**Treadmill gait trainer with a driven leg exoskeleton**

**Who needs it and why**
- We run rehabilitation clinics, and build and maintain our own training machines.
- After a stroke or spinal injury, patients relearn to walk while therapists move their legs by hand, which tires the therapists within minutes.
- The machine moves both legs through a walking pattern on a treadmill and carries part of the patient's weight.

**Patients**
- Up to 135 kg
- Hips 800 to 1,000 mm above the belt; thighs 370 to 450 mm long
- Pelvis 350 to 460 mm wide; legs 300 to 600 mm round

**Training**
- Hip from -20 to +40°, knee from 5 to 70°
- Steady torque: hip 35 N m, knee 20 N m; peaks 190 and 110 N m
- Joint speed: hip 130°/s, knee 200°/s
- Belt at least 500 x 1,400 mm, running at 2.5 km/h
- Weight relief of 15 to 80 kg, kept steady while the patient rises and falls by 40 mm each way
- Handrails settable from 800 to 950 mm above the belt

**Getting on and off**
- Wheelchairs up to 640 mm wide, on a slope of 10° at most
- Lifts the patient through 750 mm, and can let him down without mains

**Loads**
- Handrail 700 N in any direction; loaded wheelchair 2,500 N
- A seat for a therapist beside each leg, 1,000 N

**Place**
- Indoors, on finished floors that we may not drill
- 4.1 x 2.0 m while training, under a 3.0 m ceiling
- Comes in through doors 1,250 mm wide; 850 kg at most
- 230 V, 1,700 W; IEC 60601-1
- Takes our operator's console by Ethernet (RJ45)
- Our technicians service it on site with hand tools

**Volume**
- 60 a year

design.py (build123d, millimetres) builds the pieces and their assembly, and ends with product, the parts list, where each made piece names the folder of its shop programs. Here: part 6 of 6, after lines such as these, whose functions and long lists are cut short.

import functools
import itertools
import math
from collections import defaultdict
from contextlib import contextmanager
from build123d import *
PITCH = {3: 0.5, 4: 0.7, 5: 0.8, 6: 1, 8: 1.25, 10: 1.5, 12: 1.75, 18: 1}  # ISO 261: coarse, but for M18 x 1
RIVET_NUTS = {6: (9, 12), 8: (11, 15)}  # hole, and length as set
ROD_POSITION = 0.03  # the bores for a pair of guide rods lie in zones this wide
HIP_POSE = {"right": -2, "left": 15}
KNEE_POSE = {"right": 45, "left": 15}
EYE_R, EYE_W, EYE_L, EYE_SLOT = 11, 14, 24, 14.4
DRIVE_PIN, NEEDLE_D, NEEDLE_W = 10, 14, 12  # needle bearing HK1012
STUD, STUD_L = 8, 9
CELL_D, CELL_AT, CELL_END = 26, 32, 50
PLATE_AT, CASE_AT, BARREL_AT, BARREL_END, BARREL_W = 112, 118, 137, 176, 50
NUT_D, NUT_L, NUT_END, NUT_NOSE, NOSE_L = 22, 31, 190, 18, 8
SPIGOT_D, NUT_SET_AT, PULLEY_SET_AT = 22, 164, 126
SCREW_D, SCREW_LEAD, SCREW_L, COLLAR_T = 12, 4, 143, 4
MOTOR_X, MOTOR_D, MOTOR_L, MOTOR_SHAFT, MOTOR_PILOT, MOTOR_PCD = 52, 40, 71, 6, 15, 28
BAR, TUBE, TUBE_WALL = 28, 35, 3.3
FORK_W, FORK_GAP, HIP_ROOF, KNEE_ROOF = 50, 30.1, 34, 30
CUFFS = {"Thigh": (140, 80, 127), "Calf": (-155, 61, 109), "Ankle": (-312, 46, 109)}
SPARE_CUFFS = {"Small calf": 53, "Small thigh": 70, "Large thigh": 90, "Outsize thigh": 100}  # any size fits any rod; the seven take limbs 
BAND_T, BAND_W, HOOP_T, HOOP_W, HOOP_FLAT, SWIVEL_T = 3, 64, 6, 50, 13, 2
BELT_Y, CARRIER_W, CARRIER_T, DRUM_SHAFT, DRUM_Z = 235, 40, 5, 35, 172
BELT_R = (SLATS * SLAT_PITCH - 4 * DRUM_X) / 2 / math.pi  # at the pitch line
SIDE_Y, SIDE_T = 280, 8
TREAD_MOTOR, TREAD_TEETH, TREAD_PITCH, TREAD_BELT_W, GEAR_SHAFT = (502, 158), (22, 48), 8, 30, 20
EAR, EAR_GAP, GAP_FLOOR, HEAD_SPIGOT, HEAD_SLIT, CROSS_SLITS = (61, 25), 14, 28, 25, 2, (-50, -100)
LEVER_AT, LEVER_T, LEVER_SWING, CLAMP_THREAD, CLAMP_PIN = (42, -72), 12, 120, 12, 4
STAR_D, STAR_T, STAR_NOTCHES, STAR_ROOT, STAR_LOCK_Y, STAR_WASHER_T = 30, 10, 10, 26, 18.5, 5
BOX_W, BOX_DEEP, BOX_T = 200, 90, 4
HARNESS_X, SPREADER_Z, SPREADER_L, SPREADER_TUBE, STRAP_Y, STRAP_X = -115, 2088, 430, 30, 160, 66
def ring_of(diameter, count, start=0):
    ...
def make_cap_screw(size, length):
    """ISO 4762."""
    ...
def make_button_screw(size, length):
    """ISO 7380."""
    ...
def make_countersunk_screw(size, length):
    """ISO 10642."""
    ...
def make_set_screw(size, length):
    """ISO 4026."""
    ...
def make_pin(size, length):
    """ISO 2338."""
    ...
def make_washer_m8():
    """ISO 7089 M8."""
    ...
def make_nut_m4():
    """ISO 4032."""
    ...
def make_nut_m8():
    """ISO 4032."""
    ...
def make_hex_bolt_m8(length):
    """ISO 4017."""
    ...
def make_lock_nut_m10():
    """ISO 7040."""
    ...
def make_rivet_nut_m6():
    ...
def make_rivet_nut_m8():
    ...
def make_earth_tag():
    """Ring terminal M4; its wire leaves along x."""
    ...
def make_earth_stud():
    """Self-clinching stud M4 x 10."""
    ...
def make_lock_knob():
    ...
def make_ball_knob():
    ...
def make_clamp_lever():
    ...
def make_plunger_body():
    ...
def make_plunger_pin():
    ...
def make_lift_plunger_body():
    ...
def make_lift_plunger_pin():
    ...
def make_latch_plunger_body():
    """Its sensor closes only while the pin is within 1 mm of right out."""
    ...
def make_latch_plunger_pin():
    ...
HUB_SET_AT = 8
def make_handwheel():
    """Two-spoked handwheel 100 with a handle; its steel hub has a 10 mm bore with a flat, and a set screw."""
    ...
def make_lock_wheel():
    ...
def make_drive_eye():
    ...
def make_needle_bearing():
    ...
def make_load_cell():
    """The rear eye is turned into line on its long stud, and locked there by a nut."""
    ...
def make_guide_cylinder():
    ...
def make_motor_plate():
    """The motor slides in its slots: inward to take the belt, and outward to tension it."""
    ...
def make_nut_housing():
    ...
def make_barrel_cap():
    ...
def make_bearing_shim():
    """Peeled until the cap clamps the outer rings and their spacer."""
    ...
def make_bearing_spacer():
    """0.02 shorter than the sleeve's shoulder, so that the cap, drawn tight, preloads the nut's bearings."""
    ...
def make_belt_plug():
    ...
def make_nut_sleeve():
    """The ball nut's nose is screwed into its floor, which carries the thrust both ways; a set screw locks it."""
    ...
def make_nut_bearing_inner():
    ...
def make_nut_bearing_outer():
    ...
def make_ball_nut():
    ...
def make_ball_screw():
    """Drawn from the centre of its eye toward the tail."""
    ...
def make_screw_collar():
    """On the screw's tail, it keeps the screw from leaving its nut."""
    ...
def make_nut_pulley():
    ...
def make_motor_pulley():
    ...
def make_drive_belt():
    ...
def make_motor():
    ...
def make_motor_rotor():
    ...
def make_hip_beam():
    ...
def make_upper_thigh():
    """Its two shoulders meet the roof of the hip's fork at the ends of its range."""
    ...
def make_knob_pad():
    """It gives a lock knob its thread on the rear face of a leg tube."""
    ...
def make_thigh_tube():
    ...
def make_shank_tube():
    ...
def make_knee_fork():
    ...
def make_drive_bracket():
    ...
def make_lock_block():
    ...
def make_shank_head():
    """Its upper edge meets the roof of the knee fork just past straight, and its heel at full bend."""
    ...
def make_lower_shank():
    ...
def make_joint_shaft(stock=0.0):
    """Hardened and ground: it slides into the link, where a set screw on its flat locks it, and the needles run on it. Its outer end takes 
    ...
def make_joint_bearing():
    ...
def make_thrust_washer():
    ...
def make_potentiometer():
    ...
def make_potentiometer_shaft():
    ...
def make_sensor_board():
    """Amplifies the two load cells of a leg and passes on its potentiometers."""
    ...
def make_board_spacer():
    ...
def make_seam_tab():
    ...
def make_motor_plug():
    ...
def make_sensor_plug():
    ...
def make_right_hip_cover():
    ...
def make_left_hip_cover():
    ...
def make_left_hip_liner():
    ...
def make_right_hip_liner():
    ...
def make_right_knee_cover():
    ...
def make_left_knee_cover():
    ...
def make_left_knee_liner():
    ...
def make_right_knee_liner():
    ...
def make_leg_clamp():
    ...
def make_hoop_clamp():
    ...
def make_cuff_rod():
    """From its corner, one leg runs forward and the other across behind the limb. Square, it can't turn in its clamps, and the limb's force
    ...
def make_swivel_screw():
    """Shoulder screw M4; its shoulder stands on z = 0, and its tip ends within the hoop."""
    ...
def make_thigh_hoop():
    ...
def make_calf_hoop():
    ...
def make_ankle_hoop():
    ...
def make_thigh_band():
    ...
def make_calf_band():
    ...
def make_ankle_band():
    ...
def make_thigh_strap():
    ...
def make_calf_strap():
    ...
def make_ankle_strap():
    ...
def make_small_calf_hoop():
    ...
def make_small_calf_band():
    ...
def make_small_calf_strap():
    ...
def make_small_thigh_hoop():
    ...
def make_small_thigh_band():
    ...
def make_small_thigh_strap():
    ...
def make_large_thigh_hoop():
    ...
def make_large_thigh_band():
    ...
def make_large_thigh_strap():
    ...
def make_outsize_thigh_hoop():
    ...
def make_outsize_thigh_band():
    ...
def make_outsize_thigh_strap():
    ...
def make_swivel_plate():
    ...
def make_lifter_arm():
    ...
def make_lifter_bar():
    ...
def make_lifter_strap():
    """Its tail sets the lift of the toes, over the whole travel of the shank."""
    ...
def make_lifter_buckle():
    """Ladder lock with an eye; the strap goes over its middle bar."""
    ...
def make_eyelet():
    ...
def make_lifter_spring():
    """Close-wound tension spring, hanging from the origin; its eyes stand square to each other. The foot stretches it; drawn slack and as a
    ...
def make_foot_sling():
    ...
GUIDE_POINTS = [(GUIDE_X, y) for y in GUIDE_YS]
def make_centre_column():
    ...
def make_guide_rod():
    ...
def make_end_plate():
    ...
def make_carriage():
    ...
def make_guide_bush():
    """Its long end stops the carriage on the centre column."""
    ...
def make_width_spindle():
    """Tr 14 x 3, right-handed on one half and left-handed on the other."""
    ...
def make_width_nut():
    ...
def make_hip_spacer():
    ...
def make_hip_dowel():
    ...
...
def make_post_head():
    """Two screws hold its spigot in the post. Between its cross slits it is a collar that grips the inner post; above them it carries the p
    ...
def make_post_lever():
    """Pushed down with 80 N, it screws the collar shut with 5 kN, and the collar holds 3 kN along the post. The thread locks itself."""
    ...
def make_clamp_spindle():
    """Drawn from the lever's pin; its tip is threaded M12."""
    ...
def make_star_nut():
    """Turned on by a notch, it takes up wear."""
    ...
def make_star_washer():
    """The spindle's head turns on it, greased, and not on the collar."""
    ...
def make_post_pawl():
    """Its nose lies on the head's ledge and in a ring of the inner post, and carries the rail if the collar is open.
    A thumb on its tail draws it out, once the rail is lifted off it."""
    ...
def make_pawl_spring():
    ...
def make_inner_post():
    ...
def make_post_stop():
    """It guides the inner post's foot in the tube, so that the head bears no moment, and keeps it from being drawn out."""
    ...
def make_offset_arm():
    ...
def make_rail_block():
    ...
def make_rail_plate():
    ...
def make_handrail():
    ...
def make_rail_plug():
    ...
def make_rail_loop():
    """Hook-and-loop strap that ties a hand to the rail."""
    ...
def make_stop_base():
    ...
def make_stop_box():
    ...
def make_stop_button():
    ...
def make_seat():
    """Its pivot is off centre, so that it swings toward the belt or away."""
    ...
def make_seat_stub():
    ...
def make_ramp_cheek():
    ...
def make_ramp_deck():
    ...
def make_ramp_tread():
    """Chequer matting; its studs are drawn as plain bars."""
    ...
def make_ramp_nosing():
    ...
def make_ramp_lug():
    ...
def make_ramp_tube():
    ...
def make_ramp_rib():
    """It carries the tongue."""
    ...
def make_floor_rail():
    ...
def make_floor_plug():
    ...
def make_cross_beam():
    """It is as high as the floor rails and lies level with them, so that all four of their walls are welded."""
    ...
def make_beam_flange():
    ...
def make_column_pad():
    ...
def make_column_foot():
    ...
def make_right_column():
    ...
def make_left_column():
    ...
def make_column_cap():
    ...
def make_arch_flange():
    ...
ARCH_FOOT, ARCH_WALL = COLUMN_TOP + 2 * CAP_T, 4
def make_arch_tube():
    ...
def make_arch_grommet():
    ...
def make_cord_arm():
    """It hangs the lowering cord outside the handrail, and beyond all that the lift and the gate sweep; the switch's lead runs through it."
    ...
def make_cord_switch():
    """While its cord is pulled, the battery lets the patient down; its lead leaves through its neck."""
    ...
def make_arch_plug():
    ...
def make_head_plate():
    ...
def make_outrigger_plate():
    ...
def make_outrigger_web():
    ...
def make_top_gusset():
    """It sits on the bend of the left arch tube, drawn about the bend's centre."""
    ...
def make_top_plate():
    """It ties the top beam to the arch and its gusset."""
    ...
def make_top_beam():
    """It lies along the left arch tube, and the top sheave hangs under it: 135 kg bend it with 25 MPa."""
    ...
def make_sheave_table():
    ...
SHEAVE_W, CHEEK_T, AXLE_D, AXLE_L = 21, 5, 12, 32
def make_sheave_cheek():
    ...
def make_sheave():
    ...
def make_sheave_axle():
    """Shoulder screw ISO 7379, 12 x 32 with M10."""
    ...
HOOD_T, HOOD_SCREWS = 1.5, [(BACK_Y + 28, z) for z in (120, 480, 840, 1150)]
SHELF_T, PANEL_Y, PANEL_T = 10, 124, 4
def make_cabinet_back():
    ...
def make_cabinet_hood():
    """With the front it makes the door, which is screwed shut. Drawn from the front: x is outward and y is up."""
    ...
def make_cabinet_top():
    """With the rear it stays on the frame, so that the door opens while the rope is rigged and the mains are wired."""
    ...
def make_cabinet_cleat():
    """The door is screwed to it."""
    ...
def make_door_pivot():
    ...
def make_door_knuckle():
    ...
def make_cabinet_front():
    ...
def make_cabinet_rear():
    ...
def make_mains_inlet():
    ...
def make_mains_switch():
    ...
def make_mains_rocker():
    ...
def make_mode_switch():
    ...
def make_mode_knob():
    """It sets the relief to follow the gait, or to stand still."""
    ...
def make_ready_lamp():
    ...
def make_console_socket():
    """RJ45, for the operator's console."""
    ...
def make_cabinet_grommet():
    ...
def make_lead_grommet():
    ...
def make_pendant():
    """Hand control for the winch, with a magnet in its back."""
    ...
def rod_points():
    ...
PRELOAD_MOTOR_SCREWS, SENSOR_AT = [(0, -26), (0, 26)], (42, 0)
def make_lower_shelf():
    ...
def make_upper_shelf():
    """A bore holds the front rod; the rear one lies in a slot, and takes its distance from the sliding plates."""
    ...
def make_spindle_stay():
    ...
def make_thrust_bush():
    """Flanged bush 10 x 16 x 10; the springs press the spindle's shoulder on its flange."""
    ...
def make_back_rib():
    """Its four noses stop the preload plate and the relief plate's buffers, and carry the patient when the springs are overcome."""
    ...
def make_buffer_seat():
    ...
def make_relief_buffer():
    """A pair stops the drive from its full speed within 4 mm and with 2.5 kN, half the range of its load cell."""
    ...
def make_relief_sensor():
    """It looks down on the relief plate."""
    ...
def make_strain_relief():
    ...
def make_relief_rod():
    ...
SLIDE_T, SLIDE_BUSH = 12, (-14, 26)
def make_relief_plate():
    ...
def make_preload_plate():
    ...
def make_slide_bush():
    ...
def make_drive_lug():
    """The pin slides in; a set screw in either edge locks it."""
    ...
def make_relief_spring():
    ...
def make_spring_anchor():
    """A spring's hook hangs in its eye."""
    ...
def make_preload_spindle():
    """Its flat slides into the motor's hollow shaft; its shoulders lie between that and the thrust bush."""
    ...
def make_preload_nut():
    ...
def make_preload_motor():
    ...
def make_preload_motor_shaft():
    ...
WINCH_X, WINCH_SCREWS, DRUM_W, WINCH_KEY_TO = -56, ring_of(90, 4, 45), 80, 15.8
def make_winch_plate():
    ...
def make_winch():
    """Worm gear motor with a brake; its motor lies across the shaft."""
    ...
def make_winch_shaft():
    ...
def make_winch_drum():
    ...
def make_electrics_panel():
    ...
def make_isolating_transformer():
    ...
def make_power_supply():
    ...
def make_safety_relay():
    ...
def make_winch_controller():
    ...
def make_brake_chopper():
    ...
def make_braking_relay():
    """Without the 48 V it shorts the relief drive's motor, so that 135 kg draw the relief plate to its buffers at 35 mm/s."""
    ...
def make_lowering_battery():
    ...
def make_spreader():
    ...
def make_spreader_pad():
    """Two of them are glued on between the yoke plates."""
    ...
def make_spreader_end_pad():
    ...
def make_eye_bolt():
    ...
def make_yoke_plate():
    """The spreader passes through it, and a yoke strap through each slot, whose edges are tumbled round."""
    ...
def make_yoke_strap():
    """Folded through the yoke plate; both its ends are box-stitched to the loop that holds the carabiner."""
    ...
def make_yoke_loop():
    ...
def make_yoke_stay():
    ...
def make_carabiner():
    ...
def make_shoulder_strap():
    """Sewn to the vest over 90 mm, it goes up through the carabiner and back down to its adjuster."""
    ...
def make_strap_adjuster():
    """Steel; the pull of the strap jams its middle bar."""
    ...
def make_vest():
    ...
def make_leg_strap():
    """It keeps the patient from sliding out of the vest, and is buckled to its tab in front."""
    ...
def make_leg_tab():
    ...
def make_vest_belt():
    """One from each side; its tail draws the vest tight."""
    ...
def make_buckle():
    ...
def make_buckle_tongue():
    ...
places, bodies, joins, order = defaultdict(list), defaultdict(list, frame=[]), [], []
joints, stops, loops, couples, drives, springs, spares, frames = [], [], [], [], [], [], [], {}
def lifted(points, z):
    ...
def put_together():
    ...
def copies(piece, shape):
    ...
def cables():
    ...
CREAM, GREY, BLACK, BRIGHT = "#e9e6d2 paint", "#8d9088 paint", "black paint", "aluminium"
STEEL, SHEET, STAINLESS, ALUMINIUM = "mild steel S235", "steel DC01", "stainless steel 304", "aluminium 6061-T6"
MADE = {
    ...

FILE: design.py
    ("acetal (POM)", "white plastic"): "Post stop",
    (SHEET, CREAM): "Gate lid, Cabinet hood, Cabinet front, Cabinet rear, Cabinet top",
    (STEEL, "chrome"): "Inner post, Offset arm",
    ("alloy steel 42CrMo4", "chrome"): "Cuff rod",
    ("steel C45", "blackened steel"): "Drive eye, Nut sleeve, Hinge pin, Screw collar, Hip dowel, Bearing spacer",
    ("steel C45", "steel"): "Joint shaft",
    ("steel C45", CREAM): "Post pawl",
    (STAINLESS, "stainless steel"): "Post foot, Pad rod, Clamp spindle",
    ("spring steel", "zinc steel"): "Relief spring, Pawl spring",
    ("phosphor bronze", "bronze"): "Guide bush, Long bush, Short bush, Hinge bush",
    (ALUMINIUM, BRIGHT): "Slat, Seat stub, Winch drum, Nut housing, Barrel cap, Motor plate, Guide cylinder, Hip beam, Upper thigh, Thigh tube, Knee fork, Drive bracket, Leg clamp, Hoop clamp, Shank head, Shank tube, Lock block, Lifter arm, "
    "Knob pad, Holder stay, Holder bridge, Seam tab, Ramp nosing, Lifter bar, Lower shank, Hip spacer, Centre column, Carriage, End plate, Holder plate, Back mast, Pad slider, Pad tube",
    (ALUMINIUM, CREAM): "Post head, Post lever",
    (ALUMINIUM, BLACK): "Spreader, Yoke plate, " + ", ".join(name + " hoop" for name in CUFFS | SPARE_CUFFS),
    ("aluminium 5052-H32", BLACK): "Swivel plate",
    ("PA12", CREAM): ", ".join(f"{side} {name} {half}" for side in ("Right", "Left") for name in ("hip", "knee") for half in ("cover", "liner")),
    ("ABS", "#e9e6d2 plastic"): "Right housing, Left housing",
    ("rubber", "black rubber"): "Slat tread",
    ("foam", "black foam"): "Spreader pad, Spreader end pad, Pelvis pad, Wing pad",
    ("fabric", "black fabric"): "Lifter strap, Foot sling, Yoke strap, Yoke loop, Yoke stay, Shoulder strap, Vest, Vest belt, Leg strap, Leg tab, Pelvis belt, Pelvis flap, "
    + ", ".join(f"{name} {part}" for name in CUFFS | SPARE_CUFFS for part in ("band", "strap")),
    ("FR4", "green"): "Sensor board",
}


def thread(male, size, start, end):
    return {"male": male, "d": size, "pitch": PITCH[size], "from": list(start), "to": list(end)}


def stud(size, length, z=0):
    return [thread(True, size, (0, 0, z), (0, 0, z - length))]


def tapped_face(size, points, z, depth):
    return [thread(False, size, (x, y, z), (x, y, z - depth)) for x, y in points]


def hub_threads(width):
    z = (width + HUB_L) / 2
    return [thread(False, 6, (-KEY_TO, 0, z), (-HUB_D / 2, 0, z)), thread(False, 6, (0, DRUM_SHAFT / 2, z), (0, HUB_D / 2, z))]


def unit(name, finish, grams, threads=None, **words):
    return {"bought": name, "finish": finish, "grams": grams, **({"threads": threads} if threads else {}), **words}


def bought():
    motor, ball_screw, nut_bearing = "DC motor 48 V 150 W, 40 x 71", "ball screw 12 x 4, its nut with a threaded nose M18 x 1", "angular contact ball bearing 71806 2RS, 30 x 42 x 7"
    pot, index, gas = "two-track servo potentiometer 2 x 5 kOhm with flange and knurled shaft", "index plunger M10 with a sprung 6 mm pin", "gas spring 28/14 with end damping, 2300 N as fitted and a quarter less when out"
    lift_lock, latch = "index plunger M12 with a sprung 8 mm pin", "index plunger M10 with a sprung 6 mm pin and a sensor for its position, 24 V"
    buckle_clip = "side-release buckle clip 38, adjustable at both ends"
    width, preload = "lead screw Tr14x3, right and left hand, with bronze nuts", "lead screw Tr16x4 with bronze nut"
    gear_motor, winch = "gear motor 230 V 750 W 200 rpm with brake and encoder", "self-locking winch worm gear motor 48 V 200 W 12 rpm with brake, encoder and limit switches"
    spindle_motor, flange, e_stop = "gear motor 48 V 90 W 90 rpm with hollow shaft, brake and encoder", "flange ball bearing unit UFL007", "emergency stop box with rail clip, two break contacts 24 V 2 A"
    breaker, mode = "two-pole rocker switch 250 V with thermal circuit breaker 10 A, snap-in", "rotary switch 24 V 1 A, two positions, snap-in"
    plastic, black, floor = {"material": "PA6"}, "black plastic", NUT_END - NUT_L
    return {
        "Motor": unit(motor, "black paint", 350, tapped_face(3, ring_of(MOTOR_PCD, 3, 60), PLATE_AT, 6)),
        "Motor rotor": unit(motor, "steel", 130),
        "Ball screw": unit(ball_screw, "steel", 120, stud(STUD, STUD_L, EYE_L) + tapped_face(5, [(0, 0)], EYE_L + SCREW_L, 11)),
        "Ball nut": unit(ball_screw, "steel", 70, stud(NUT_NOSE, NOSE_L, floor)),
        "Nut bearing inner": unit(nut_bearing, "steel", 9),
        "Nut bearing outer": unit(nut_bearing, "steel", 16),
        "Nut pulley": unit("timing pulley HTD 3M, 48 teeth", BRIGHT, 36, [thread(False, 4, (SPIGOT_D / 2, 0, PULLEY_SET_AT), (22, 0, PULLEY_SET_AT))]),
        "Motor pulley": unit("timing pulley HTD 3M, 16 teeth, D bore 6", BRIGHT, 4),
        "Drive belt": unit("timing belt HTD 204-3M-9", "black rubber", 5, material="rubber"),
        "Load cell": unit("in-line load cell 5 kN with M8 studs", "stainless steel", 70, stud(STUD, CELL_AT - EYE_L + STUD_L, CELL_AT) + [thread(True, STUD, (0, 0, CELL_END), (0, 0, CELL_END + STUD_L))]),
        "Needle bearing": unit("needle bearing HK1012", "steel", 5),
        "Bearing shim": unit("laminated shim ring 38 x 42 x 0.5", "stainless steel", 1),
        "Belt plug": unit("rubber blanking plug 36", "black rubber", 2, material="rubber"),
        "Joint bearing": unit("needle bearing HK2010", "steel", 12),
        "Thrust washer": unit("PTFE-faced thrust washer 20 x 35 x 1", "bronze", 5),
        "Potentiometer": unit(pot, "#27408b plastic", 22),
        "Potentiometer shaft": unit(pot, "steel", 6),
        "Board spacer": unit("spacer 6 x 3.2 x 4", "white plastic", 0.1, **plastic),
        "Plunger body": unit(index, "stainless steel", 14, stud(10, 7)),
        "Plunger pin": unit(index, black, 12),
        "Lift plunger body": unit(lift_lock, "stainless steel", 22, stud(12, 13)),
        "Lift plunger pin": unit(lift_lock, black, 22),
        "Latch plunger body": unit(latch, "stainless steel", 18, stud(10, 7)),
        "Latch plunger pin": unit(latch, black, 12),
        "Swivel screw": unit("low-head shoulder screw 5.5 x 2, M4 x 6", "stainless steel", 1.9, stud(4, HOOP_T)),
        "Lock knob": unit("knurled knob with stud M6x20", black, 12, stud(6, 20)),
        "Ball knob": unit("ball knob 36 with stud M8x26", black, 45, stud(8, 26)),
        "Clamp lever": unit("adjustable clamp lever M6x14 with cup point", black, 30, stud(6, 14)),
        "Handwheel": unit("spoked handwheel 100 with handle and steel hub, D bore 10", black, 150, [thread(False, 5, (0, 4, HUB_SET_AT), (0, 13, HUB_SET_AT))]),
        "Lock wheel": unit("spoked handwheel 100 with stud M10x20", black, 130, stud(10, 20)),
        "Hook stud": unit("shoulder screw ISO 7379 10 x 10, M8", "blackened steel", 20, stud(8, 13)),
        "Lifter buckle": unit("ladder-lock buckle clip 20 with eye", black, 5, **plastic),
        "Guide rod": unit("hardened and ground shaft 20 h6 x 490", "chrome", 1210),
        "Width spindle": unit(width, "steel", 560),
        "Width nut": unit(width, "bronze", 100),
        "Mast plug": unit("ribbed tube plug 30 x 30", black, 5, **plastic),
        "Back pad": unit("upholstered pad 120 x 236 with stud M8", "black plastic", 380, stud(8, 14)),
        "Junction box": unit("junction box with sockets for 4 motors 48 V 20 A and 8 sensors", black, 260),
        "Lifter spring": unit("tension spring with eyes, wire 1.6, 19 x 100", "stainless steel", 35, material=STAINLESS),
        "Arm handle": unit("bow handle 210", black, 110, **plastic),
        "Gas spring": unit(gas, BLACK, 310),
        "Gas spring rod": unit(gas, "blackened steel", 330),
        "Current controller": unit("four-quadrant current controller 70 V 10 A, 30 A peak, with a 20 A fuse", BLACK, 260),
        "Control computer": unit("real-time computer 24 V 15 W with 12 analogue inputs, 8 outputs, CAN and Ethernet", BRIGHT, 480),
        "Motor plug": unit("round keyed plug and socket, 4 poles, 48 V 20 A", "red plastic", 14, **plastic),
        "Sensor plug": unit("round keyed plug and socket, 8 poles", black, 14, **plastic),
        "Thrust bush": unit("sintered bronze flanged bush 10 x 16 x 10", "bronze", 13),
        "Relief sensor": unit("optical distance sensor M12, 24 V, 50 to 250 mm, 0 to 10 V", "stainless steel", 25, stud(12, 25)),
        "Gate switch": unit("inductive safety switch M12, 24 V, 4 mm", "stainless steel", 22, stud(12, 16)),
        "Cord switch": unit("pull-cord switch 24 V 2 A with a hollow neck M12", "grey plastic", 45, stud(12, 8)),
        "Strain relief": unit("strain relief block with cord grips for five cables", black, 32, **plastic),
        "Door pivot": unit("pin half of a weld-on lift-off hinge 10 x 60", CREAM, 28, material=STEEL),
        "Door knuckle": unit("socket half of a weld-on lift-off hinge 10 x 60", CREAM, 17, material=STEEL),
        "Earth tag": unit("ring terminal M4 for 2.5 mm2", "tin", 1, material="copper"),
        "Earth stud": {"bought": "STUD M4x10"},
        "Nut M4": {"bought": "ISO4032 M4"},
        "Nut M8": {"bought": "ISO4032 M8"},
        "Lock nut M10": {"bought": "ISO7040 M10"},
        "Sheave axle": unit("shoulder screw ISO 7379 12 x 32, M10", "blackened steel", 52, stud(10, 16, -AXLE_L)),
        "Key": unit("parallel key DIN 6885 A 10 x 8 x 45", "steel", 27),
        **{f"Rivet nut M{size}": unit(f"steel rivet nut M{size} with small head", "zinc steel", grams, tapped_face(size, [(0, 0)], -4, RIVET_NUTS[size][1] - 4)) for size, grams in ((6, 3), (8, 5))},
        **{f"Pin {DRIVE_PIN}x{length}": unit(f"hardened and ground dowel pin ISO 8734 {DRIVE_PIN} x {length}", "steel", round(0.61 * length)) for length in (26, BAR, FORK_W)},
        "Eyelet": unit("eyelet 9 with washer", "blackened steel", 1.4),
        "Washer M8": {"bought": "ISO7089 M8"},
        **{name + " grommet": unit(f"rubber grommet for a wall of {wall:g} mm", "black rubber", 2, material="rubber")
           for name, wall in (("Gate", BOX_T), ("Plate", SIDE_T), ("Cabinet", HOOD_T), ("Lead", HOOD_T), ("Arch", ARCH_WALL + 1))},
        "Trunk tie": unit("cable tie 5 x 200", "white plastic", 1, flexible=True, **plastic),
        "Loom tie": unit("cable tie 5 x 160", "white plastic", 0.8, flexible=True, **plastic),
        "Gate plug": unit("ribbed tube plug 60 x 40", "#e9e6d2 plastic", 12, **plastic),
        "Arm plug": unit("ribbed tube plug 40 x 40", "#e9e6d2 plastic", 8, **plastic),
        "Floor plug": unit("ribbed tube plug 80 x 40", black, 15, **plastic),
        "Arch plug": unit("ribbed tube plug 70", "#e9e6d2 plastic", 27, **plastic),
        "Buckle": unit(buckle_clip, black, 11, **plastic),
        "Buckle tongue": unit(buckle_clip, black, 12, **plastic),
        "Strap adjuster": unit("sliding-bar webbing clip 30, steel, 15 kN", "stainless steel", 45),
        "Ramp tread": unit("chequer rubber matting 3 mm, cut to size", "black rubber", 5600, material="rubber"),
        "Sheave": unit("rope sheave 80 with two ball bearings 6001", black, 130, **plastic),
        "Relief rod": unit("hardened and ground shaft 16 h6 x 970", "chrome", 1530),
        "Slide bush": unit("sintered bronze bush 16 x 22 x 40", "bronze", 50),
        "Relief buffer": unit("polyurethane buffer 20 x 20 with stud M6x6, 350 N/mm", "black rubber", 12, stud(6, SLIDE_T / 2)),
        "Spring anchor": unit("spring anchor 22 with eye 8, tapped M10", "zinc steel", 75, tapped_face(10, [(0, 0)], 21, 21)),
        "Preload spindle": unit(preload, "steel", 640),
        "Preload nut": unit(preload, "bronze", 110),
        "Preload motor": unit(spindle_motor, BLACK, 2600, tapped_face(6, PRELOAD_MOTOR_SCREWS, 0, 14)),
        "Preload motor shaft": unit(spindle_motor, "steel", 60),
        "Winch": unit(winch, GREY, 6800, tapped_face(8, WINCH_SCREWS, 0, 16)),
        "Winch shaft": unit(winch, "steel", 650),
        "Isolating transformer": unit("medical isolating transformer 230 V 2 kVA", BLACK, 13000),
        "Power supply": unit("power supply 230 V to 48 V 1000 W, 3000 W peak, and 24 V, with fan", BRIGHT, 1900),
        "Safety relay": unit("two-channel safety relay 24 V with branch fuses and contactors, 48 V 63 A and, delayed, 230 V 16 A", "yellow plastic", 700),
        "Winch controller": unit("three-axis DC motor controller 48 V 20 A with brake outputs and CAN", BLACK, 600),
        "Brake chopper": unit("brake chopper 48 V with its resistor, 300 W and 1500 W peak", BRIGHT, 500),
        "Lowering battery": unit("emergency lowering unit: lead battery 24 V 2.3 Ah with charger, 15 A fuse and change-over relay", BLACK, 2200),
        "Braking relay": unit("change-over relay, two poles 48 V 20 A, coil 48 V, with flange", black, 60),
        "Ready lamp": unit("indicator lamp 24 V 0.5 W, snap-in", "#27408b plastic", 12, **plastic),
        "Console socket": unit("Ethernet socket RJ45, snap-in", black, 15, **plastic),
        "Mains inlet": unit("mains inlet IEC 60320 C20, 250 V 16 A, snap-in", black, 25, **plastic),
        "Mains switch": unit(breaker, black, 35, **plastic),
        "Mains rocker": unit(breaker, black, 3, **plastic),
        "Mode switch": unit(mode, "grey plastic", 20, **plastic),
        "Mode knob": unit(mode, black, 15, **plastic),
        "Pendant": unit("hand pendant 24 V with four keys and magnet", "dark grey plastic", 160),
        "Treadmill motor": unit(gear_motor, GREY, 13500, tapped_face(8, ring_of(TREAD_MOTOR_PCD, 4, 45), 0, 14)),
        "Treadmill motor shaft": unit(gear_motor, "steel", 310),
        "Inverter": unit("frequency inverter 230 V 750 W with CAN, encoder input, braking resistor, brake output and safe torque off", "dark grey plastic", 1500),
        "Drum shaft": unit("ground keyed shaft 35 h6 x 724", "steel", 5190),
        "Belt wheel": unit("self-tracking timing pulley AT10 K6, 72 teeth, 40 wide, with keyway", BRIGHT, 1600, hub_threads(CARRIER_W)),
        "Drum pulley": unit("timing pulley HTD 8M, 48 teeth, with keyway", "steel", 1500, hub_threads(TREAD_BELT_W + 2)),
        "Gear pulley": unit("timing pulley HTD 8M, 22 teeth, with keyway", "steel", 500, [thread(False, 6, (GEAR_SHAFT / 2, 0, 0), (27, 0, 0))]),
        "Treadmill belt": unit("timing belt HTD 840-8M-30", "black rubber", 140, material="rubber"),
        "Slat belt": unit("self-tracking timing belt ATN10 K6, 3840 x 40, with M4 nuts in its teeth and belt lock", "black rubber", 1100, [thread(False, 4, p, p - out * CARRIER_T) for p, out in slat_spots()], material="TPU"),
        "Flange bearing": unit(flange, GREY, 390),
        "Flange bearing ring": unit(flange, "steel", 130),
        "Roller rail": unit("roller rail 1366 with ball-bearing rollers 32 at a pitch of 36", "zinc steel", 7400),
        "Seat": unit("upholstered stool seat 280 with a steel pivot 25", "black plastic", 1700),
        "Rail plug": unit("ribbed tube plug 40", "#e9e6d2 plastic", 8, **plastic),
        "Rail loop": unit("hook-and-loop strap 28", "black fabric", 8, material="fabric"),
        "Stop base": unit(e_stop, black, 110),
        "Stop box": unit(e_stop, "yellow plastic", 90),
        "Stop button": unit(e_stop, "red plastic", 50),
        "Eye bolt": unit("lifting eye bolt M10 with collar, 230 kg", "stainless steel", 75, stud(10, 17)),
        "Carabiner": unit("carabiner 90, wire 7, 12 kN", "stainless steel", 70),
    }


def pieces():
    table = bought()
    for (material, finish), names in MADE.items():
        table.update({name: {"folder": name.lower().replace(" ", "_").replace("-", "_"), "material": material, "finish": finish} for name in names.split(", ")})
    table["Clamp spindle"]["threads"] = stud(CLAMP_THREAD, SPINDLE_THREAD, SPINDLE_THREAD - EAR[1])
    table["Star nut"]["threads"] = tapped_face(CLAMP_THREAD, [(0, 0)], STAR_T, STAR_T)
    standards = {"Cap screw": "ISO4762", "Button screw": "ISO7380", "Countersunk screw": "ISO10642", "Set screw": "ISO4026", "Hex bolt": "ISO4017", "Pin": "ISO2338"}
    for name in places.keys() - table.keys():
        kind, _, size = name.rpartition(" ")
        table[name] = {"bought": f"{standards[kind]} {size}"}
    return {name: table[name] for name in places}


def tolerances():
    """The bores that set the distance of two guide rods; each piece has both bored in one set-up."""
    relief, width = lifted(rod_points(), SHELF_T / 2), lifted(GUIDE_POINTS, 0)
    bores = {"Lower shelf": relief, "Preload plate": relief, "Relief plate": relief, "Centre column": width, "End plate": width}
    return {name: {"features": [{"at": list(point), "size": "H7", "position": ROD_POSITION} for point in points]} for name, points in bores.items()}


# One stride in eight steps, from heel strike: hip and knee flexion
GAIT = [(28, 4), (22, 17), (8, 10), (-6, 5), (-15, 14), (-2, 45), (20, 62), (31, 28)]
GAIT_POSE, STRIDE, STRIDE_SECONDS = 5, 1000, 2.4


def show():
    moves = [{"move": {"winch": -20, "preload": -40}, "seconds": 0.6}, {"move": {"winch": 0}, "seconds": 0.5}]
    for k in range(1, 2 * len(GAIT) + 1):
        move = {"treadmill": round(math.degrees(k * STRIDE / len(GAIT) / BELT_R)), "lift": (0, -0.5, 0.5, 1.5)[k % 4], "relief": (0, 3, -3, -8)[k % 4]}
        for side, lag in (("right", 0), ("left", len(GAIT) // 2)):
            hip, knee = GAIT[(GAIT_POSE + k + lag) % len(GAIT)]
            move.update({side + " hip": hip - HIP_POSE[side], side + " knee": knee - KNEE_POSE[side]})
        moves.append({"move": move, "seconds": STRIDE_SECONDS / len(GAIT), "steady": True})
    return moves


if __name__ == "__main__":
    put_together()
    assembly = Compound(children=[
        *copies("Cross beam", make_cross_beam()),  # Cross beam
        *copies("Beam flange", make_beam_flange()),  # Beam flange
        *copies("Floor rail", make_floor_rail()),  # Floor rail
        *copies("Floor plug", make_floor_plug()),  # Floor plug
        *copies("Rivet nut M8", make_rivet_nut_m8()),  # Rivet nut M8
        *copies("Column foot", make_column_foot()),  # Column foot
        *copies("Right column", make_right_column()),  # Right column
        *copies("Column pad", make_column_pad()),  # Column pad
        *copies("Column cap", make_column_cap()),  # Column cap
        *copies("Hinge lug", make_hinge_lug()),  # Hinge lug
        *copies("Catch tab", make_catch_tab()),  # Catch tab
        *copies("Left column", make_left_column()),  # Left column
        *copies("Latch plate", make_latch_plate()),  # Latch plate
        *copies("Gate stop", make_gate_stop()),  # Gate stop
        *copies("Rest bracket", make_rest_bracket()),  # Rest bracket
        *copies("Gate rest", make_gate_rest()),  # Gate rest
        *copies("Cap screw M12x25", make_cap_screw(12, 25)),  # Cap screw M12x25
        *copies("Side plate", make_side_plate()),  # Side plate
        *copies("Cross tube", make_cross_tube()),  # Cross tube
        *copies("End tube", make_end_tube()),  # End tube
        *copies("Foot plate", make_foot_plate()),  # Foot plate
        *copies("Jack block", make_jack_block()),  # Jack block
        *copies("Edge strip", make_edge_strip()),  # Edge strip
        *copies("Post pad", make_post_pad()),  # Post pad
        *copies("Post bracket", make_post_bracket()),  # Post bracket
        *copies("Deck bracket", make_deck_bracket()),  # Deck bracket
        *copies("Seat bracket", make_seat_bracket()),  # Seat bracket
        *copies("Rivet nut M6", make_rivet_nut_m6()),  # Rivet nut M6
        *copies("Treadmill motor", make_treadmill_motor()),  # Treadmill motor
        *copies("Treadmill motor shaft", make_treadmill_motor_shaft()),  # Treadmill motor shaft
        *copies("Washer M8", make_washer_m8()),  # Washer M8
        *copies("Cap screw M8x20", make_cap_screw(8, 20)),  # Cap screw M8x20
        *copies("Plate grommet", make_plate_grommet()),  # Plate grommet
        *copies("Earth tag", make_earth_tag()),  # Earth tag
        *copies("Button screw M4x8", make_button_screw(4, 8)),  # Button screw M4x8
        *copies("Inverter", make_inverter()),  # Inverter
        *copies("Drum shaft", make_drum_shaft()),  # Drum shaft
        *copies("Key", make_key()),  # Key
        *copies("Belt wheel", make_belt_wheel()),  # Belt wheel
        *copies("Set screw M6x8", make_set_screw(6, 8)),  # Set screw M6x8
        *copies("Set screw M6x10", make_set_screw(6, 10)),  # Set screw M6x10
        *copies("Flange bearing", make_flange_bearing()),  # Flange bearing

        *copies("Flange bearing ring", make_flange_bearing_ring()),  # Flange bearing ring
        *copies("Cap screw M10x20", make_cap_screw(10, 20)),  # Cap screw M10x20
        *copies("Take-up bar", make_take_up_bar()),  # Take-up bar
        *copies("Nut M8", make_nut_m8()),  # Nut M8
        *copies("Hex bolt M8x35", make_hex_bolt_m8(35)),  # Hex bolt M8x35
        *copies("Cap screw M10x30", make_cap_screw(10, 30)),  # Cap screw M10x30
        *copies("Drum pulley", make_drum_pulley()),  # Drum pulley
        *copies("Gear pulley", make_gear_pulley()),  # Gear pulley
        *copies("Set screw M6x16", make_set_screw(6, 16)),  # Set screw M6x16
        *copies("Treadmill belt", make_treadmill_belt()),  # Treadmill belt
        *copies("Roller rail", make_roller_rail()),  # Roller rail
        *copies("Button screw M6x16", make_button_screw(6, 16)),  # Button screw M6x16
        *copies("Slat belt", make_slat_belt()),  # Slat belt
        *copies("Slat", make_slat()),  # Slat
        *copies("Countersunk screw M4x8", make_countersunk_screw(4, 8)),  # Countersunk screw M4x8
        *copies("Slat tread", make_slat_tread()),  # Slat tread
        *copies("Cap screw M8x25", make_cap_screw(8, 25)),  # Cap screw M8x25
        *copies("Post tube", make_post_tube()),  # Post tube
        *copies("Post plate", make_post_plate()),  # Post plate
        *copies("Post foot", make_post_foot()),  # Post foot
        *copies("Countersunk screw M8x25", make_countersunk_screw(8, 25)),  # Countersunk screw M8x25
        *copies("Left housing", make_left_housing()),  # Left housing
        *copies("Button screw M8x20", make_button_screw(8, 20)),  # Button screw M8x20
        *copies("Button screw M8x12", make_button_screw(8, 12)),  # Button screw M8x12
        *copies("Post trim", make_post_trim()),  # Post trim
        *copies("Button screw M4x12", make_button_screw(4, 12)),  # Button screw M4x12
        *copies("Post head", make_post_head()),  # Post head
        *copies("Inner post", make_inner_post()),  # Inner post
        *copies("Offset arm", make_offset_arm()),  # Offset arm
        *copies("Post stop", make_post_stop()),  # Post stop
        *copies("Star nut", make_star_nut()),  # Star nut
        *copies("Star washer", make_star_washer()),  # Star washer
        *copies("Post lever", make_post_lever()),  # Post lever
        *copies("Clamp spindle", make_clamp_spindle()),  # Clamp spindle
        *copies("Pin 4x24", make_pin(4, 24)),  # Pin 4x24
        *copies("Set screw M5x12", make_set_screw(5, 12)),  # Set screw M5x12
        *copies("Pawl spring", make_pawl_spring()),  # Pawl spring
        *copies("Post pawl", make_post_pawl()),  # Post pawl
        *copies("Pin 6x50", make_pin(6, 50)),  # Pin 6x50
        *copies("Button screw M6x10", make_button_screw(6, 10)),  # Button screw M6x10
        *copies("Seat stub", make_seat_stub()),  # Seat stub
        *copies("Seat", make_seat()),  # Seat
        *copies("Handrail", make_handrail()),  # Handrail
        *copies("Rail loop", make_rail_loop()),  # Rail loop
        *copies("Stop base", make_stop_base()),  # Stop base
        *copies("Stop box", make_stop_box()),  # Stop box
        *copies("Stop button", make_stop_button()),  # Stop button
        *copies("Rail plug", make_rail_plug()),  # Rail plug
        *copies("Rail block", make_rail_block()),  # Rail block
        *copies("Rail plate", make_rail_plate()),  # Rail plate
        *copies("Cap screw M8x35", make_cap_screw(8, 35)),  # Cap screw M8x35
        *copies("Right housing", make_right_housing()),  # Right housing
        *copies("Ramp deck", make_ramp_deck()),  # Ramp deck
        *copies("Ramp tube", make_ramp_tube()),  # Ramp tube
        *copies("Ramp rib", make_ramp_rib()),  # Ramp rib
        *copies("Ramp cheek", make_ramp_cheek()),  # Ramp cheek
        *copies("Ramp lug", make_ramp_lug()),  # Ramp lug
        *copies("Ramp tread", make_ramp_tread()),  # Ramp tread
        *copies("Ramp nosing", make_ramp_nosing()),  # Ramp nosing
        *copies("Outrigger plate", make_outrigger_plate()),  # Outrigger plate
        *copies("Outrigger web", make_outrigger_web()),  # Outrigger web
        *copies("Arch tube", make_arch_tube()),  # Arch tube
        *copies("Arch flange", make_arch_flange()),  # Arch flange
        *copies("Top gusset", make_top_gusset()),  # Top gusset
        *copies("Top beam", make_top_beam()),  # Top beam
        *copies("Top plate", make_top_plate()),  # Top plate
        *copies("Sheave table", make_sheave_table()),  # Sheave table
        *copies("Head plate", make_head_plate()),  # Head plate
        *copies("Cord arm", make_cord_arm()),  # Cord arm
        *copies("Sheave cheek", make_sheave_cheek()),  # Sheave cheek
        *copies("Sheave", make_sheave()),  # Sheave
        *copies("Sheave axle", make_sheave_axle()),  # Sheave axle
        *copies("Lock nut M10", make_lock_nut_m10()),  # Lock nut M10
        *copies("Arch grommet", make_arch_grommet()),  # Arch grommet
        *copies("Cord switch", make_cord_switch()),  # Cord switch
        *copies("Arm plug", make_arm_plug()),  # Arm plug
        *copies("Arch plug", make_arch_plug()),  # Arch plug
        *copies("Cap screw M10x25", make_cap_screw(10, 25)),  # Cap screw M10x25
        *copies("Cabinet back", make_cabinet_back()),  # Cabinet back
        *copies("Lower shelf", make_lower_shelf()),  # Lower shelf
        *copies("Upper shelf", make_upper_shelf()),  # Upper shelf
        *copies("Back rib", make_back_rib()),  # Back rib
        *copies("Buffer seat", make_buffer_seat()),  # Buffer seat
        *copies("Spindle stay", make_spindle_stay()),  # Spindle stay
        *copies("Drive lug", make_drive_lug()),  # Drive lug
        *copies("Winch plate", make_winch_plate()),  # Winch plate
        *copies("Electrics panel", make_electrics_panel()),  # Electrics panel
        *copies("Door pivot", make_door_pivot()),  # Door pivot
        *copies("Thrust bush", make_thrust_bush()),  # Thrust bush
        *copies("Preload plate", make_preload_plate()),  # Preload plate
        *copies("Slide bush", make_slide_bush()),  # Slide bush
        *copies("Preload nut", make_preload_nut()),  # Preload nut
        *copies("Preload spindle", make_preload_spindle()),  # Preload spindle
        *copies("Preload motor", make_preload_motor()),  # Preload motor
        *copies("Preload motor shaft", make_preload_motor_shaft()),  # Preload motor shaft
        *copies("Cap screw M6x20", make_cap_screw(6, 20)),  # Cap screw M6x20
        *copies("Relief plate", make_relief_plate()),  # Relief plate
        *copies("Relief buffer", make_relief_buffer()),  # Relief buffer
        *copies("Nut housing", make_nut_housing()),  # Nut housing
        *copies("Nut sleeve", make_nut_sleeve()),  # Nut sleeve
        *copies("Ball nut", make_ball_nut()),  # Ball nut
        *copies("Set screw M5x5", make_set_screw(5, 5)),  # Set screw M5x5
        *copies("Bearing spacer", make_bearing_spacer()),  # Bearing spacer
        *copies("Nut bearing inner", make_nut_bearing_inner()),  # Nut bearing inner
        *copies("Nut bearing outer", make_nut_bearing_outer()),  # Nut bearing outer
        *copies("Bearing shim", make_bearing_shim()),  # Bearing shim
        *copies("Barrel cap", make_barrel_cap()),  # Barrel cap
        *copies("Cap screw M4x12", make_cap_screw(4, 12)),  # Cap screw M4x12
        *copies("Nut pulley", make_nut_pulley()),  # Nut pulley
        *copies("Set screw M4x10", make_set_screw(4, 10)),  # Set screw M4x10
        *copies("Ball screw", make_ball_screw()),  # Ball screw
        *copies("Screw collar", make_screw_collar()),  # Screw collar
        *copies("Countersunk screw M5x12", make_countersunk_screw(5, 12)),  # Countersunk screw M5x12
        *copies("Drive eye", make_drive_eye()),  # Drive eye
        *copies("Needle bearing", make_needle_bearing()),  # Needle bearing
        *copies("Pin 3x16", make_pin(3, 16)),  # Pin 3x16
        *copies("Drive belt", make_drive_belt()),  # Drive belt
        *copies("Motor plate", make_motor_plate()),  # Motor plate
        *copies("Motor", make_motor()),  # Motor
        *copies("Motor rotor", make_motor_rotor()),  # Motor rotor
        *copies("Button screw M3x10", make_button_screw(3, 10)),  # Button screw M3x10
        *copies("Motor pulley", make_motor_pulley()),  # Motor pulley
        *copies("Guide cylinder", make_guide_cylinder()),  # Guide cylinder
        *copies("Cap screw M4x10", make_cap_screw(4, 10)),  # Cap screw M4x10
        *copies("Cap screw M4x16", make_cap_screw(4, 16)),  # Cap screw M4x16
        *copies("Belt plug", make_belt_plug()),  # Belt plug
        *copies("Load cell", make_load_cell()),  # Load cell
        *copies("Pin 10x26", make_pin(10, 26)),  # Pin 10x26
        *copies("Relief spring", make_relief_spring()),  # Relief spring
        *copies("Spring anchor", make_spring_anchor()),  # Spring anchor
        *copies("Relief rod", make_relief_rod()),  # Relief rod
        *copies("Relief sensor", make_relief_sensor()),  # Relief sensor
        *copies("Strain relief", make_strain_relief()),  # Strain relief
        *copies("Cap screw M4x20", make_cap_screw(4, 20)),  # Cap screw M4x20
        *copies("Winch", make_winch()),  # Winch
        *copies("Winch shaft", make_winch_shaft()),  # Winch shaft
        *copies("Winch drum", make_winch_drum()),  # Winch drum
        *copies("Set screw M8x20", make_set_screw(8, 20)),  # Set screw M8x20
        *copies("Isolating transformer", make_isolating_transformer()),  # Isolating transformer
        *copies("Button screw M4x6", make_button_screw(4, 6)),  # Button screw M4x6
        *copies("Power supply", make_power_supply()),  # Power supply
        *copies("Safety relay", make_safety_relay()),  # Safety relay
        *copies("Winch controller", make_winch_controller()),  # Winch controller
        *copies("Brake chopper", make_brake_chopper()),  # Brake chopper
        *copies("Lowering battery", make_lowering_battery()),  # Lowering battery
        *copies("Braking relay", make_braking_relay()),  # Braking relay
        *copies("Cabinet rear", make_cabinet_rear()),  # Cabinet rear
        *copies("Cabinet top", make_cabinet_top()),  # Cabinet top
        *copies("Cabinet cleat", make_cabinet_cleat()),  # Cabinet cleat
        *copies("Earth stud", make_earth_stud()),  # Earth stud
        *copies("Nut M4", make_nut_m4()),  # Nut M4
        *copies("Mains inlet", make_mains_inlet()),  # Mains inlet
        *copies("Mains switch", make_mains_switch()),  # Mains switch
        *copies("Mains rocker", make_mains_rocker()),  # Mains rocker
        *copies("Console socket", make_console_socket()),  # Console socket
        *copies("Cabinet grommet", make_cabinet_grommet()),  # Cabinet grommet
        *copies("Lead grommet", make_lead_grommet()),  # Lead grommet
        *copies("Cabinet hood", make_cabinet_hood()),  # Cabinet hood
        *copies("Cabinet front", make_cabinet_front()),  # Cabinet front
        *copies("Door knuckle", make_door_knuckle()),  # Door knuckle
        *copies("Mode switch", make_mode_switch()),  # Mode switch
        *copies("Mode knob", make_mode_knob()),  # Mode knob
        *copies("Ready lamp", make_ready_lamp()),  # Ready lamp
        *copies("Button screw M4x10", make_button_screw(4, 10)),  # Button screw M4x10
        *copies("Pendant", make_pendant()),  # Pendant
        *copies("Gate bar", make_gate_bar()),  # Gate bar
        *copies("Gate upright", make_gate_upright()),  # Gate upright
        *copies("Gate box", make_gate_box()),  # Gate box
        *copies("Box end", make_box_end()),  # Box end
        *copies("Hinge arm", make_hinge_arm()),  # Hinge arm
        *copies("Gate gusset", make_gate_gusset()),  # Gate gusset
        *copies("Gate striker", make_gate_striker()),  # Gate striker
        *copies("Gate lug", make_gate_lug()),  # Gate lug
        *copies("Lock quadrant", make_lock_quadrant()),  # Lock quadrant
        *copies("Spring bracket", make_spring_bracket()),  # Spring bracket
        *copies("Pin 20x110", make_pin(20, 110)),  # Pin 20x110
        *copies("Hinge bush", make_hinge_bush()),  # Hinge bush
        *copies("Gate plug", make_gate_plug()),  # Gate plug
        *copies("Trunk tie", make_trunk_tie()),  # Trunk tie
        *copies("Gate grommet", make_gate_grommet()),  # Gate grommet
        *copies("Current controller", make_current_controller()),  # Current controller
        *copies("Control computer", make_control_computer()),  # Control computer
        *copies("Gate lid", make_gate_lid()),  # Gate lid
        *copies("Hinge pin", make_hinge_pin()),  # Hinge pin
        *copies("Pin 16x50", make_pin(16, 50)),  # Pin 16x50
        *copies("Latch plunger body", make_latch_plunger_body()),  # Latch plunger body
        *copies("Latch plunger pin", make_latch_plunger_pin()),  # Latch plunger pin
        *copies("Plunger body", make_plunger_body()),  # Plunger body
        *copies("Plunger pin", make_plunger_pin()),  # Plunger pin
        *copies("Gate switch", make_gate_switch()),  # Gate switch
        *copies("Gas spring", make_gas_spring()),  # Gas spring
        *copies("Gas spring rod", make_gas_spring_rod()),  # Gas spring rod
        *copies("Pin 8x22", make_pin(8, 22)),  # Pin 8x22
        *copies("Arm tie", make_arm_tie()),  # Arm tie
        *copies("Lower arm", make_lower_arm()),  # Lower arm
        *copies("Short bush", make_short_bush()),  # Short bush
        *copies("Pin 12x110", make_pin(12, 110)),  # Pin 12x110
        *copies("Lift plunger body", make_lift_plunger_body()),  # Lift plunger body
        *copies("Lift plunger pin", make_lift_plunger_pin()),  # Lift plunger pin
        *copies("Upper arm", make_upper_arm()),  # Upper arm
        *copies("Spring lug", make_spring_lug()),  # Spring lug
        *copies("Long bush", make_long_bush()),  # Long bush
        *copies("Loom tie", make_loom_tie()),  # Loom tie
        *copies("Arm handle", make_arm_handle()),  # Arm handle
        *copies("Pin 12x76", make_pin(12, 76)),  # Pin 12x76
        *copies("Centre column", make_centre_column()),  # Centre column
        *copies("Guide rod", make_guide_rod()),  # Guide rod
        *copies("Width spindle", make_width_spindle()),  # Width spindle
        *copies("Back mast", make_back_mast()),  # Back mast
        *copies("Cap screw M6x12", make_cap_screw(6, 12)),  # Cap screw M6x12
        *copies("Pad slider", make_pad_slider()),  # Pad slider
        *copies("Pad tube", make_pad_tube()),  # Pad tube
        *copies("Clamp lever", make_clamp_lever()),  # Clamp lever
        *copies("Pad rod", make_pad_rod()),  # Pad rod
        *copies("Back pad", make_back_pad()),  # Back pad
        *copies("Pin 6x40", make_pin(6, 40)),  # Pin 6x40
        *copies("Mast plug", make_mast_plug()),  # Mast plug
        *copies("Carriage", make_carriage()),  # Carriage
        *copies("Guide bush", make_guide_bush()),  # Guide bush
        *copies("Width nut", make_width_nut()),  # Width nut
        *copies("Pelvis bracket", make_pelvis_bracket()),  # Pelvis bracket
        *copies("Pelvis wing", make_pelvis_wing()),  # Pelvis wing
        *copies("Pin 8x14", make_pin(8, 14)),  # Pin 8x14
        *copies("Pelvis pad", make_pelvis_pad()),  # Pelvis pad
        *copies("Wing pad", make_wing_pad()),  # Wing pad
        *copies("End plate", make_end_plate()),  # End plate
        *copies("Ball knob", make_ball_knob()),  # Ball knob
        *copies("Set screw M8x12", make_set_screw(8, 12)),  # Set screw M8x12
        *copies("Handwheel", make_handwheel()),  # Handwheel
        *copies("Set screw M5x8", make_set_screw(5, 8)),  # Set screw M5x8
        *copies("Holder stay", make_holder_stay()),  # Holder stay
        *copies("Cap screw M6x25", make_cap_screw(6, 25)),  # Cap screw M6x25
        *copies("Hook stud", make_hook_stud()),  # Hook stud
        *copies("Holder plate", make_holder_plate()),  # Holder plate
        *copies("Lock wheel", make_lock_wheel()),  # Lock wheel
        *copies("Holder bridge", make_holder_bridge()),  # Holder bridge
        *copies("Button screw M4x16", make_button_screw(4, 16)),  # Button screw M4x16
        *copies("Junction box", make_junction_box()),  # Junction box
        *copies("Hip beam", make_hip_beam()),  # Hip beam
        *copies("Joint bearing", make_joint_bearing()),  # Joint bearing
        *copies("Board spacer", make_board_spacer()),  # Board spacer
        *copies("Sensor board", make_sensor_board()),  # Sensor board
        *copies("Button screw M3x12", make_button_screw(3, 12)),  # Button screw M3x12
        *copies("Upper thigh", make_upper_thigh()),  # Upper thigh
        *copies("Thrust washer", make_thrust_washer()),  # Thrust washer
        *copies("Joint shaft", make_joint_shaft()),  # Joint shaft
        *copies("Potentiometer", make_potentiometer()),  # Potentiometer
        *copies("Potentiometer shaft", make_potentiometer_shaft()),  # Potentiometer shaft
        *copies("Thigh tube", make_thigh_tube()),  # Thigh tube
        *copies("Knee fork", make_knee_fork()),  # Knee fork
        *copies("Drive bracket", make_drive_bracket()),  # Drive bracket
        *copies("Leg clamp", make_leg_clamp()),  # Leg clamp
        *copies("Knob pad", make_knob_pad()),  # Knob pad
        *copies("Lock knob", make_lock_knob()),  # Lock knob
        *copies("Shank head", make_shank_head()),  # Shank head
        *copies("Shank tube", make_shank_tube()),  # Shank tube
        *copies("Lock block", make_lock_block()),  # Lock block
        *copies("Lifter arm", make_lifter_arm()),  # Lifter arm
        *copies("Pin 10x50", make_pin(10, 50)),  # Pin 10x50
        *copies("Pin 10x28", make_pin(10, 28)),  # Pin 10x28
        *copies("Lower shank", make_lower_shank()),  # Lower shank
        *copies("Right hip liner", make_right_hip_liner()),  # Right hip liner
        *copies("Right hip cover", make_right_hip_cover()),  # Right hip cover
        *copies("Motor plug", make_motor_plug()),  # Motor plug
        *copies("Sensor plug", make_sensor_plug()),  # Sensor plug
        *copies("Hip spacer", make_hip_spacer()),  # Hip spacer
        *copies("Hip dowel", make_hip_dowel()),  # Hip dowel
        *copies("Right knee liner", make_right_knee_liner()),  # Right knee liner
        *copies("Seam tab", make_seam_tab()),  # Seam tab
        *copies("Button screw M3x8", make_button_screw(3, 8)),  # Button screw M3x8
        *copies("Right knee cover", make_right_knee_cover()),  # Right knee cover
        *copies("Cuff rod", make_cuff_rod()),  # Cuff rod
        *copies("Hoop clamp", make_hoop_clamp()),  # Hoop clamp
        *copies("Thigh hoop", make_thigh_hoop()),  # Thigh hoop
        *copies("Countersunk screw M4x12", make_countersunk_screw(4, 12)),  # Countersunk screw M4x12
        *copies("Swivel plate", make_swivel_plate()),  # Swivel plate
        *copies("Swivel screw", make_swivel_screw()),  # Swivel screw
        *copies("Thigh band", make_thigh_band()),  # Thigh band
        *copies("Thigh strap", make_thigh_strap()),  # Thigh strap
        *copies("Calf hoop", make_calf_hoop()),  # Calf hoop
        *copies("Calf band", make_calf_band()),  # Calf band
        *copies("Calf strap", make_calf_strap()),  # Calf strap
        *copies("Ankle hoop", make_ankle_hoop()),  # Ankle hoop
        *copies("Ankle band", make_ankle_band()),  # Ankle band
        *copies("Ankle strap", make_ankle_strap()),  # Ankle strap
        *copies("Lifter bar", make_lifter_bar()),  # Lifter bar
        *copies("Cap screw M6x18", make_cap_screw(6, 18)),  # Cap screw M6x18
        *copies("Foot sling", make_foot_sling()),  # Foot sling
        *copies("Eyelet", make_eyelet()),  # Eyelet
        *copies("Lifter buckle", make_lifter_buckle()),  # Lifter buckle
        *copies("Button screw M5x10", make_button_screw(5, 10)),  # Button screw M5x10
        *copies("Lifter strap", make_lifter_strap()),  # Lifter strap
        *copies("Lifter spring", make_lifter_spring()),  # Lifter spring
        *copies("Cap screw M10x120", make_cap_screw(10, 120)),  # Cap screw M10x120
        *copies("Left hip liner", make_left_hip_liner()),  # Left hip liner
        *copies("Left hip cover", make_left_hip_cover()),  # Left hip cover
        *copies("Left knee liner", make_left_knee_liner()),  # Left knee liner
        *copies("Left knee cover", make_left_knee_cover()),  # Left knee cover
        *copies("Spreader", make_spreader()),  # Spreader
        *copies("Yoke plate", make_yoke_plate()),  # Yoke plate
        *copies("Spreader pad", make_spreader_pad()),  # Spreader pad
        *copies("Eye bolt", make_eye_bolt()),  # Eye bolt
        *copies("Spreader end pad", make_spreader_end_pad()),  # Spreader end pad
        *copies("Yoke strap", make_yoke_strap()),  # Yoke strap
        *copies("Yoke loop", make_yoke_loop()),  # Yoke loop
        *copies("Carabiner", make_carabiner()),  # Carabiner
        *copies("Shoulder strap", make_shoulder_strap()),  # Shoulder strap
        *copies("Strap adjuster", make_strap_adjuster()),  # Strap adjuster
        *copies("Yoke stay", make_yoke_stay()),  # Yoke stay
        *copies("Vest", make_vest()),  # Vest
        *copies("Buckle", make_buckle()),  # Buckle
        *copies("Buckle tongue", make_buckle_tongue()),  # Buckle tongue
        *copies("Leg tab", make_leg_tab()),  # Leg tab
        *copies("Leg strap", make_leg_strap()),  # Leg strap
        *copies("Vest belt", make_vest_belt()),  # Vest belt
        *copies("Pelvis belt", make_pelvis_belt()),  # Pelvis belt
        *copies("Button screw M6x8", make_button_screw(6, 8)),  # Button screw M6x8
        *copies("Pelvis flap", make_pelvis_flap()),  # Pelvis flap
        *copies("Small calf hoop", make_small_calf_hoop()),  # Small calf hoop
        *copies("Small calf band", make_small_calf_band()),  # Small calf band
        *copies("Small calf strap", make_small_calf_strap()),  # Small calf strap
        *copies("Small thigh hoop", make_small_thigh_hoop()),  # Small thigh hoop
        *copies("Small thigh band", make_small_thigh_band()),  # Small thigh band
        *copies("Small thigh strap", make_small_thigh_strap()),  # Small thigh strap
        *copies("Large thigh hoop", make_large_thigh_hoop()),  # Large thigh hoop
        *copies("Large thigh band", make_large_thigh_band()),  # Large thigh band
        *copies("Large thigh strap", make_large_thigh_strap()),  # Large thigh strap
        *copies("Outsize thigh hoop", make_outsize_thigh_hoop()),  # Outsize thigh hoop
        *copies("Outsize thigh band", make_outsize_thigh_band()),  # Outsize thigh band
        *copies("Outsize thigh strap", make_outsize_thigh_strap()),  # Outsize thigh strap
    ])

    product = {
        "name": "Treadmill gait trainer",
        "yearly": 60,
        "pieces": pieces(),
        "bodies": dict(bodies),
        "joins": joins,
        "joints": joints,
        "stops": stops,
        "loops": loops,
        "couples": couples,
        "drives": drives,
        "springs": springs,
        "beside": spares,
        "cables": cables(),
        "order": order,
        "tolerances": tolerances(),
        "tools": [{"on": "Spreader-1", "at": [HARNESS_X, 0, SPREADER_Z], "payload_kg": 135}],
        "carries": [{"on": ["Spreader-1"], "newtons": 1350}, {"on": ["Seat-1"], "newtons": 1000}, {"on": ["Ramp deck-1"], "newtons": 2500}, {"on": ["Handrail-1"], "newtons": 700}],
        "show": show(),
        "spec": {"grams": 650000, "volts": 230, "watts": 1700},  # the mass is an estimate, without the operator's console
    }
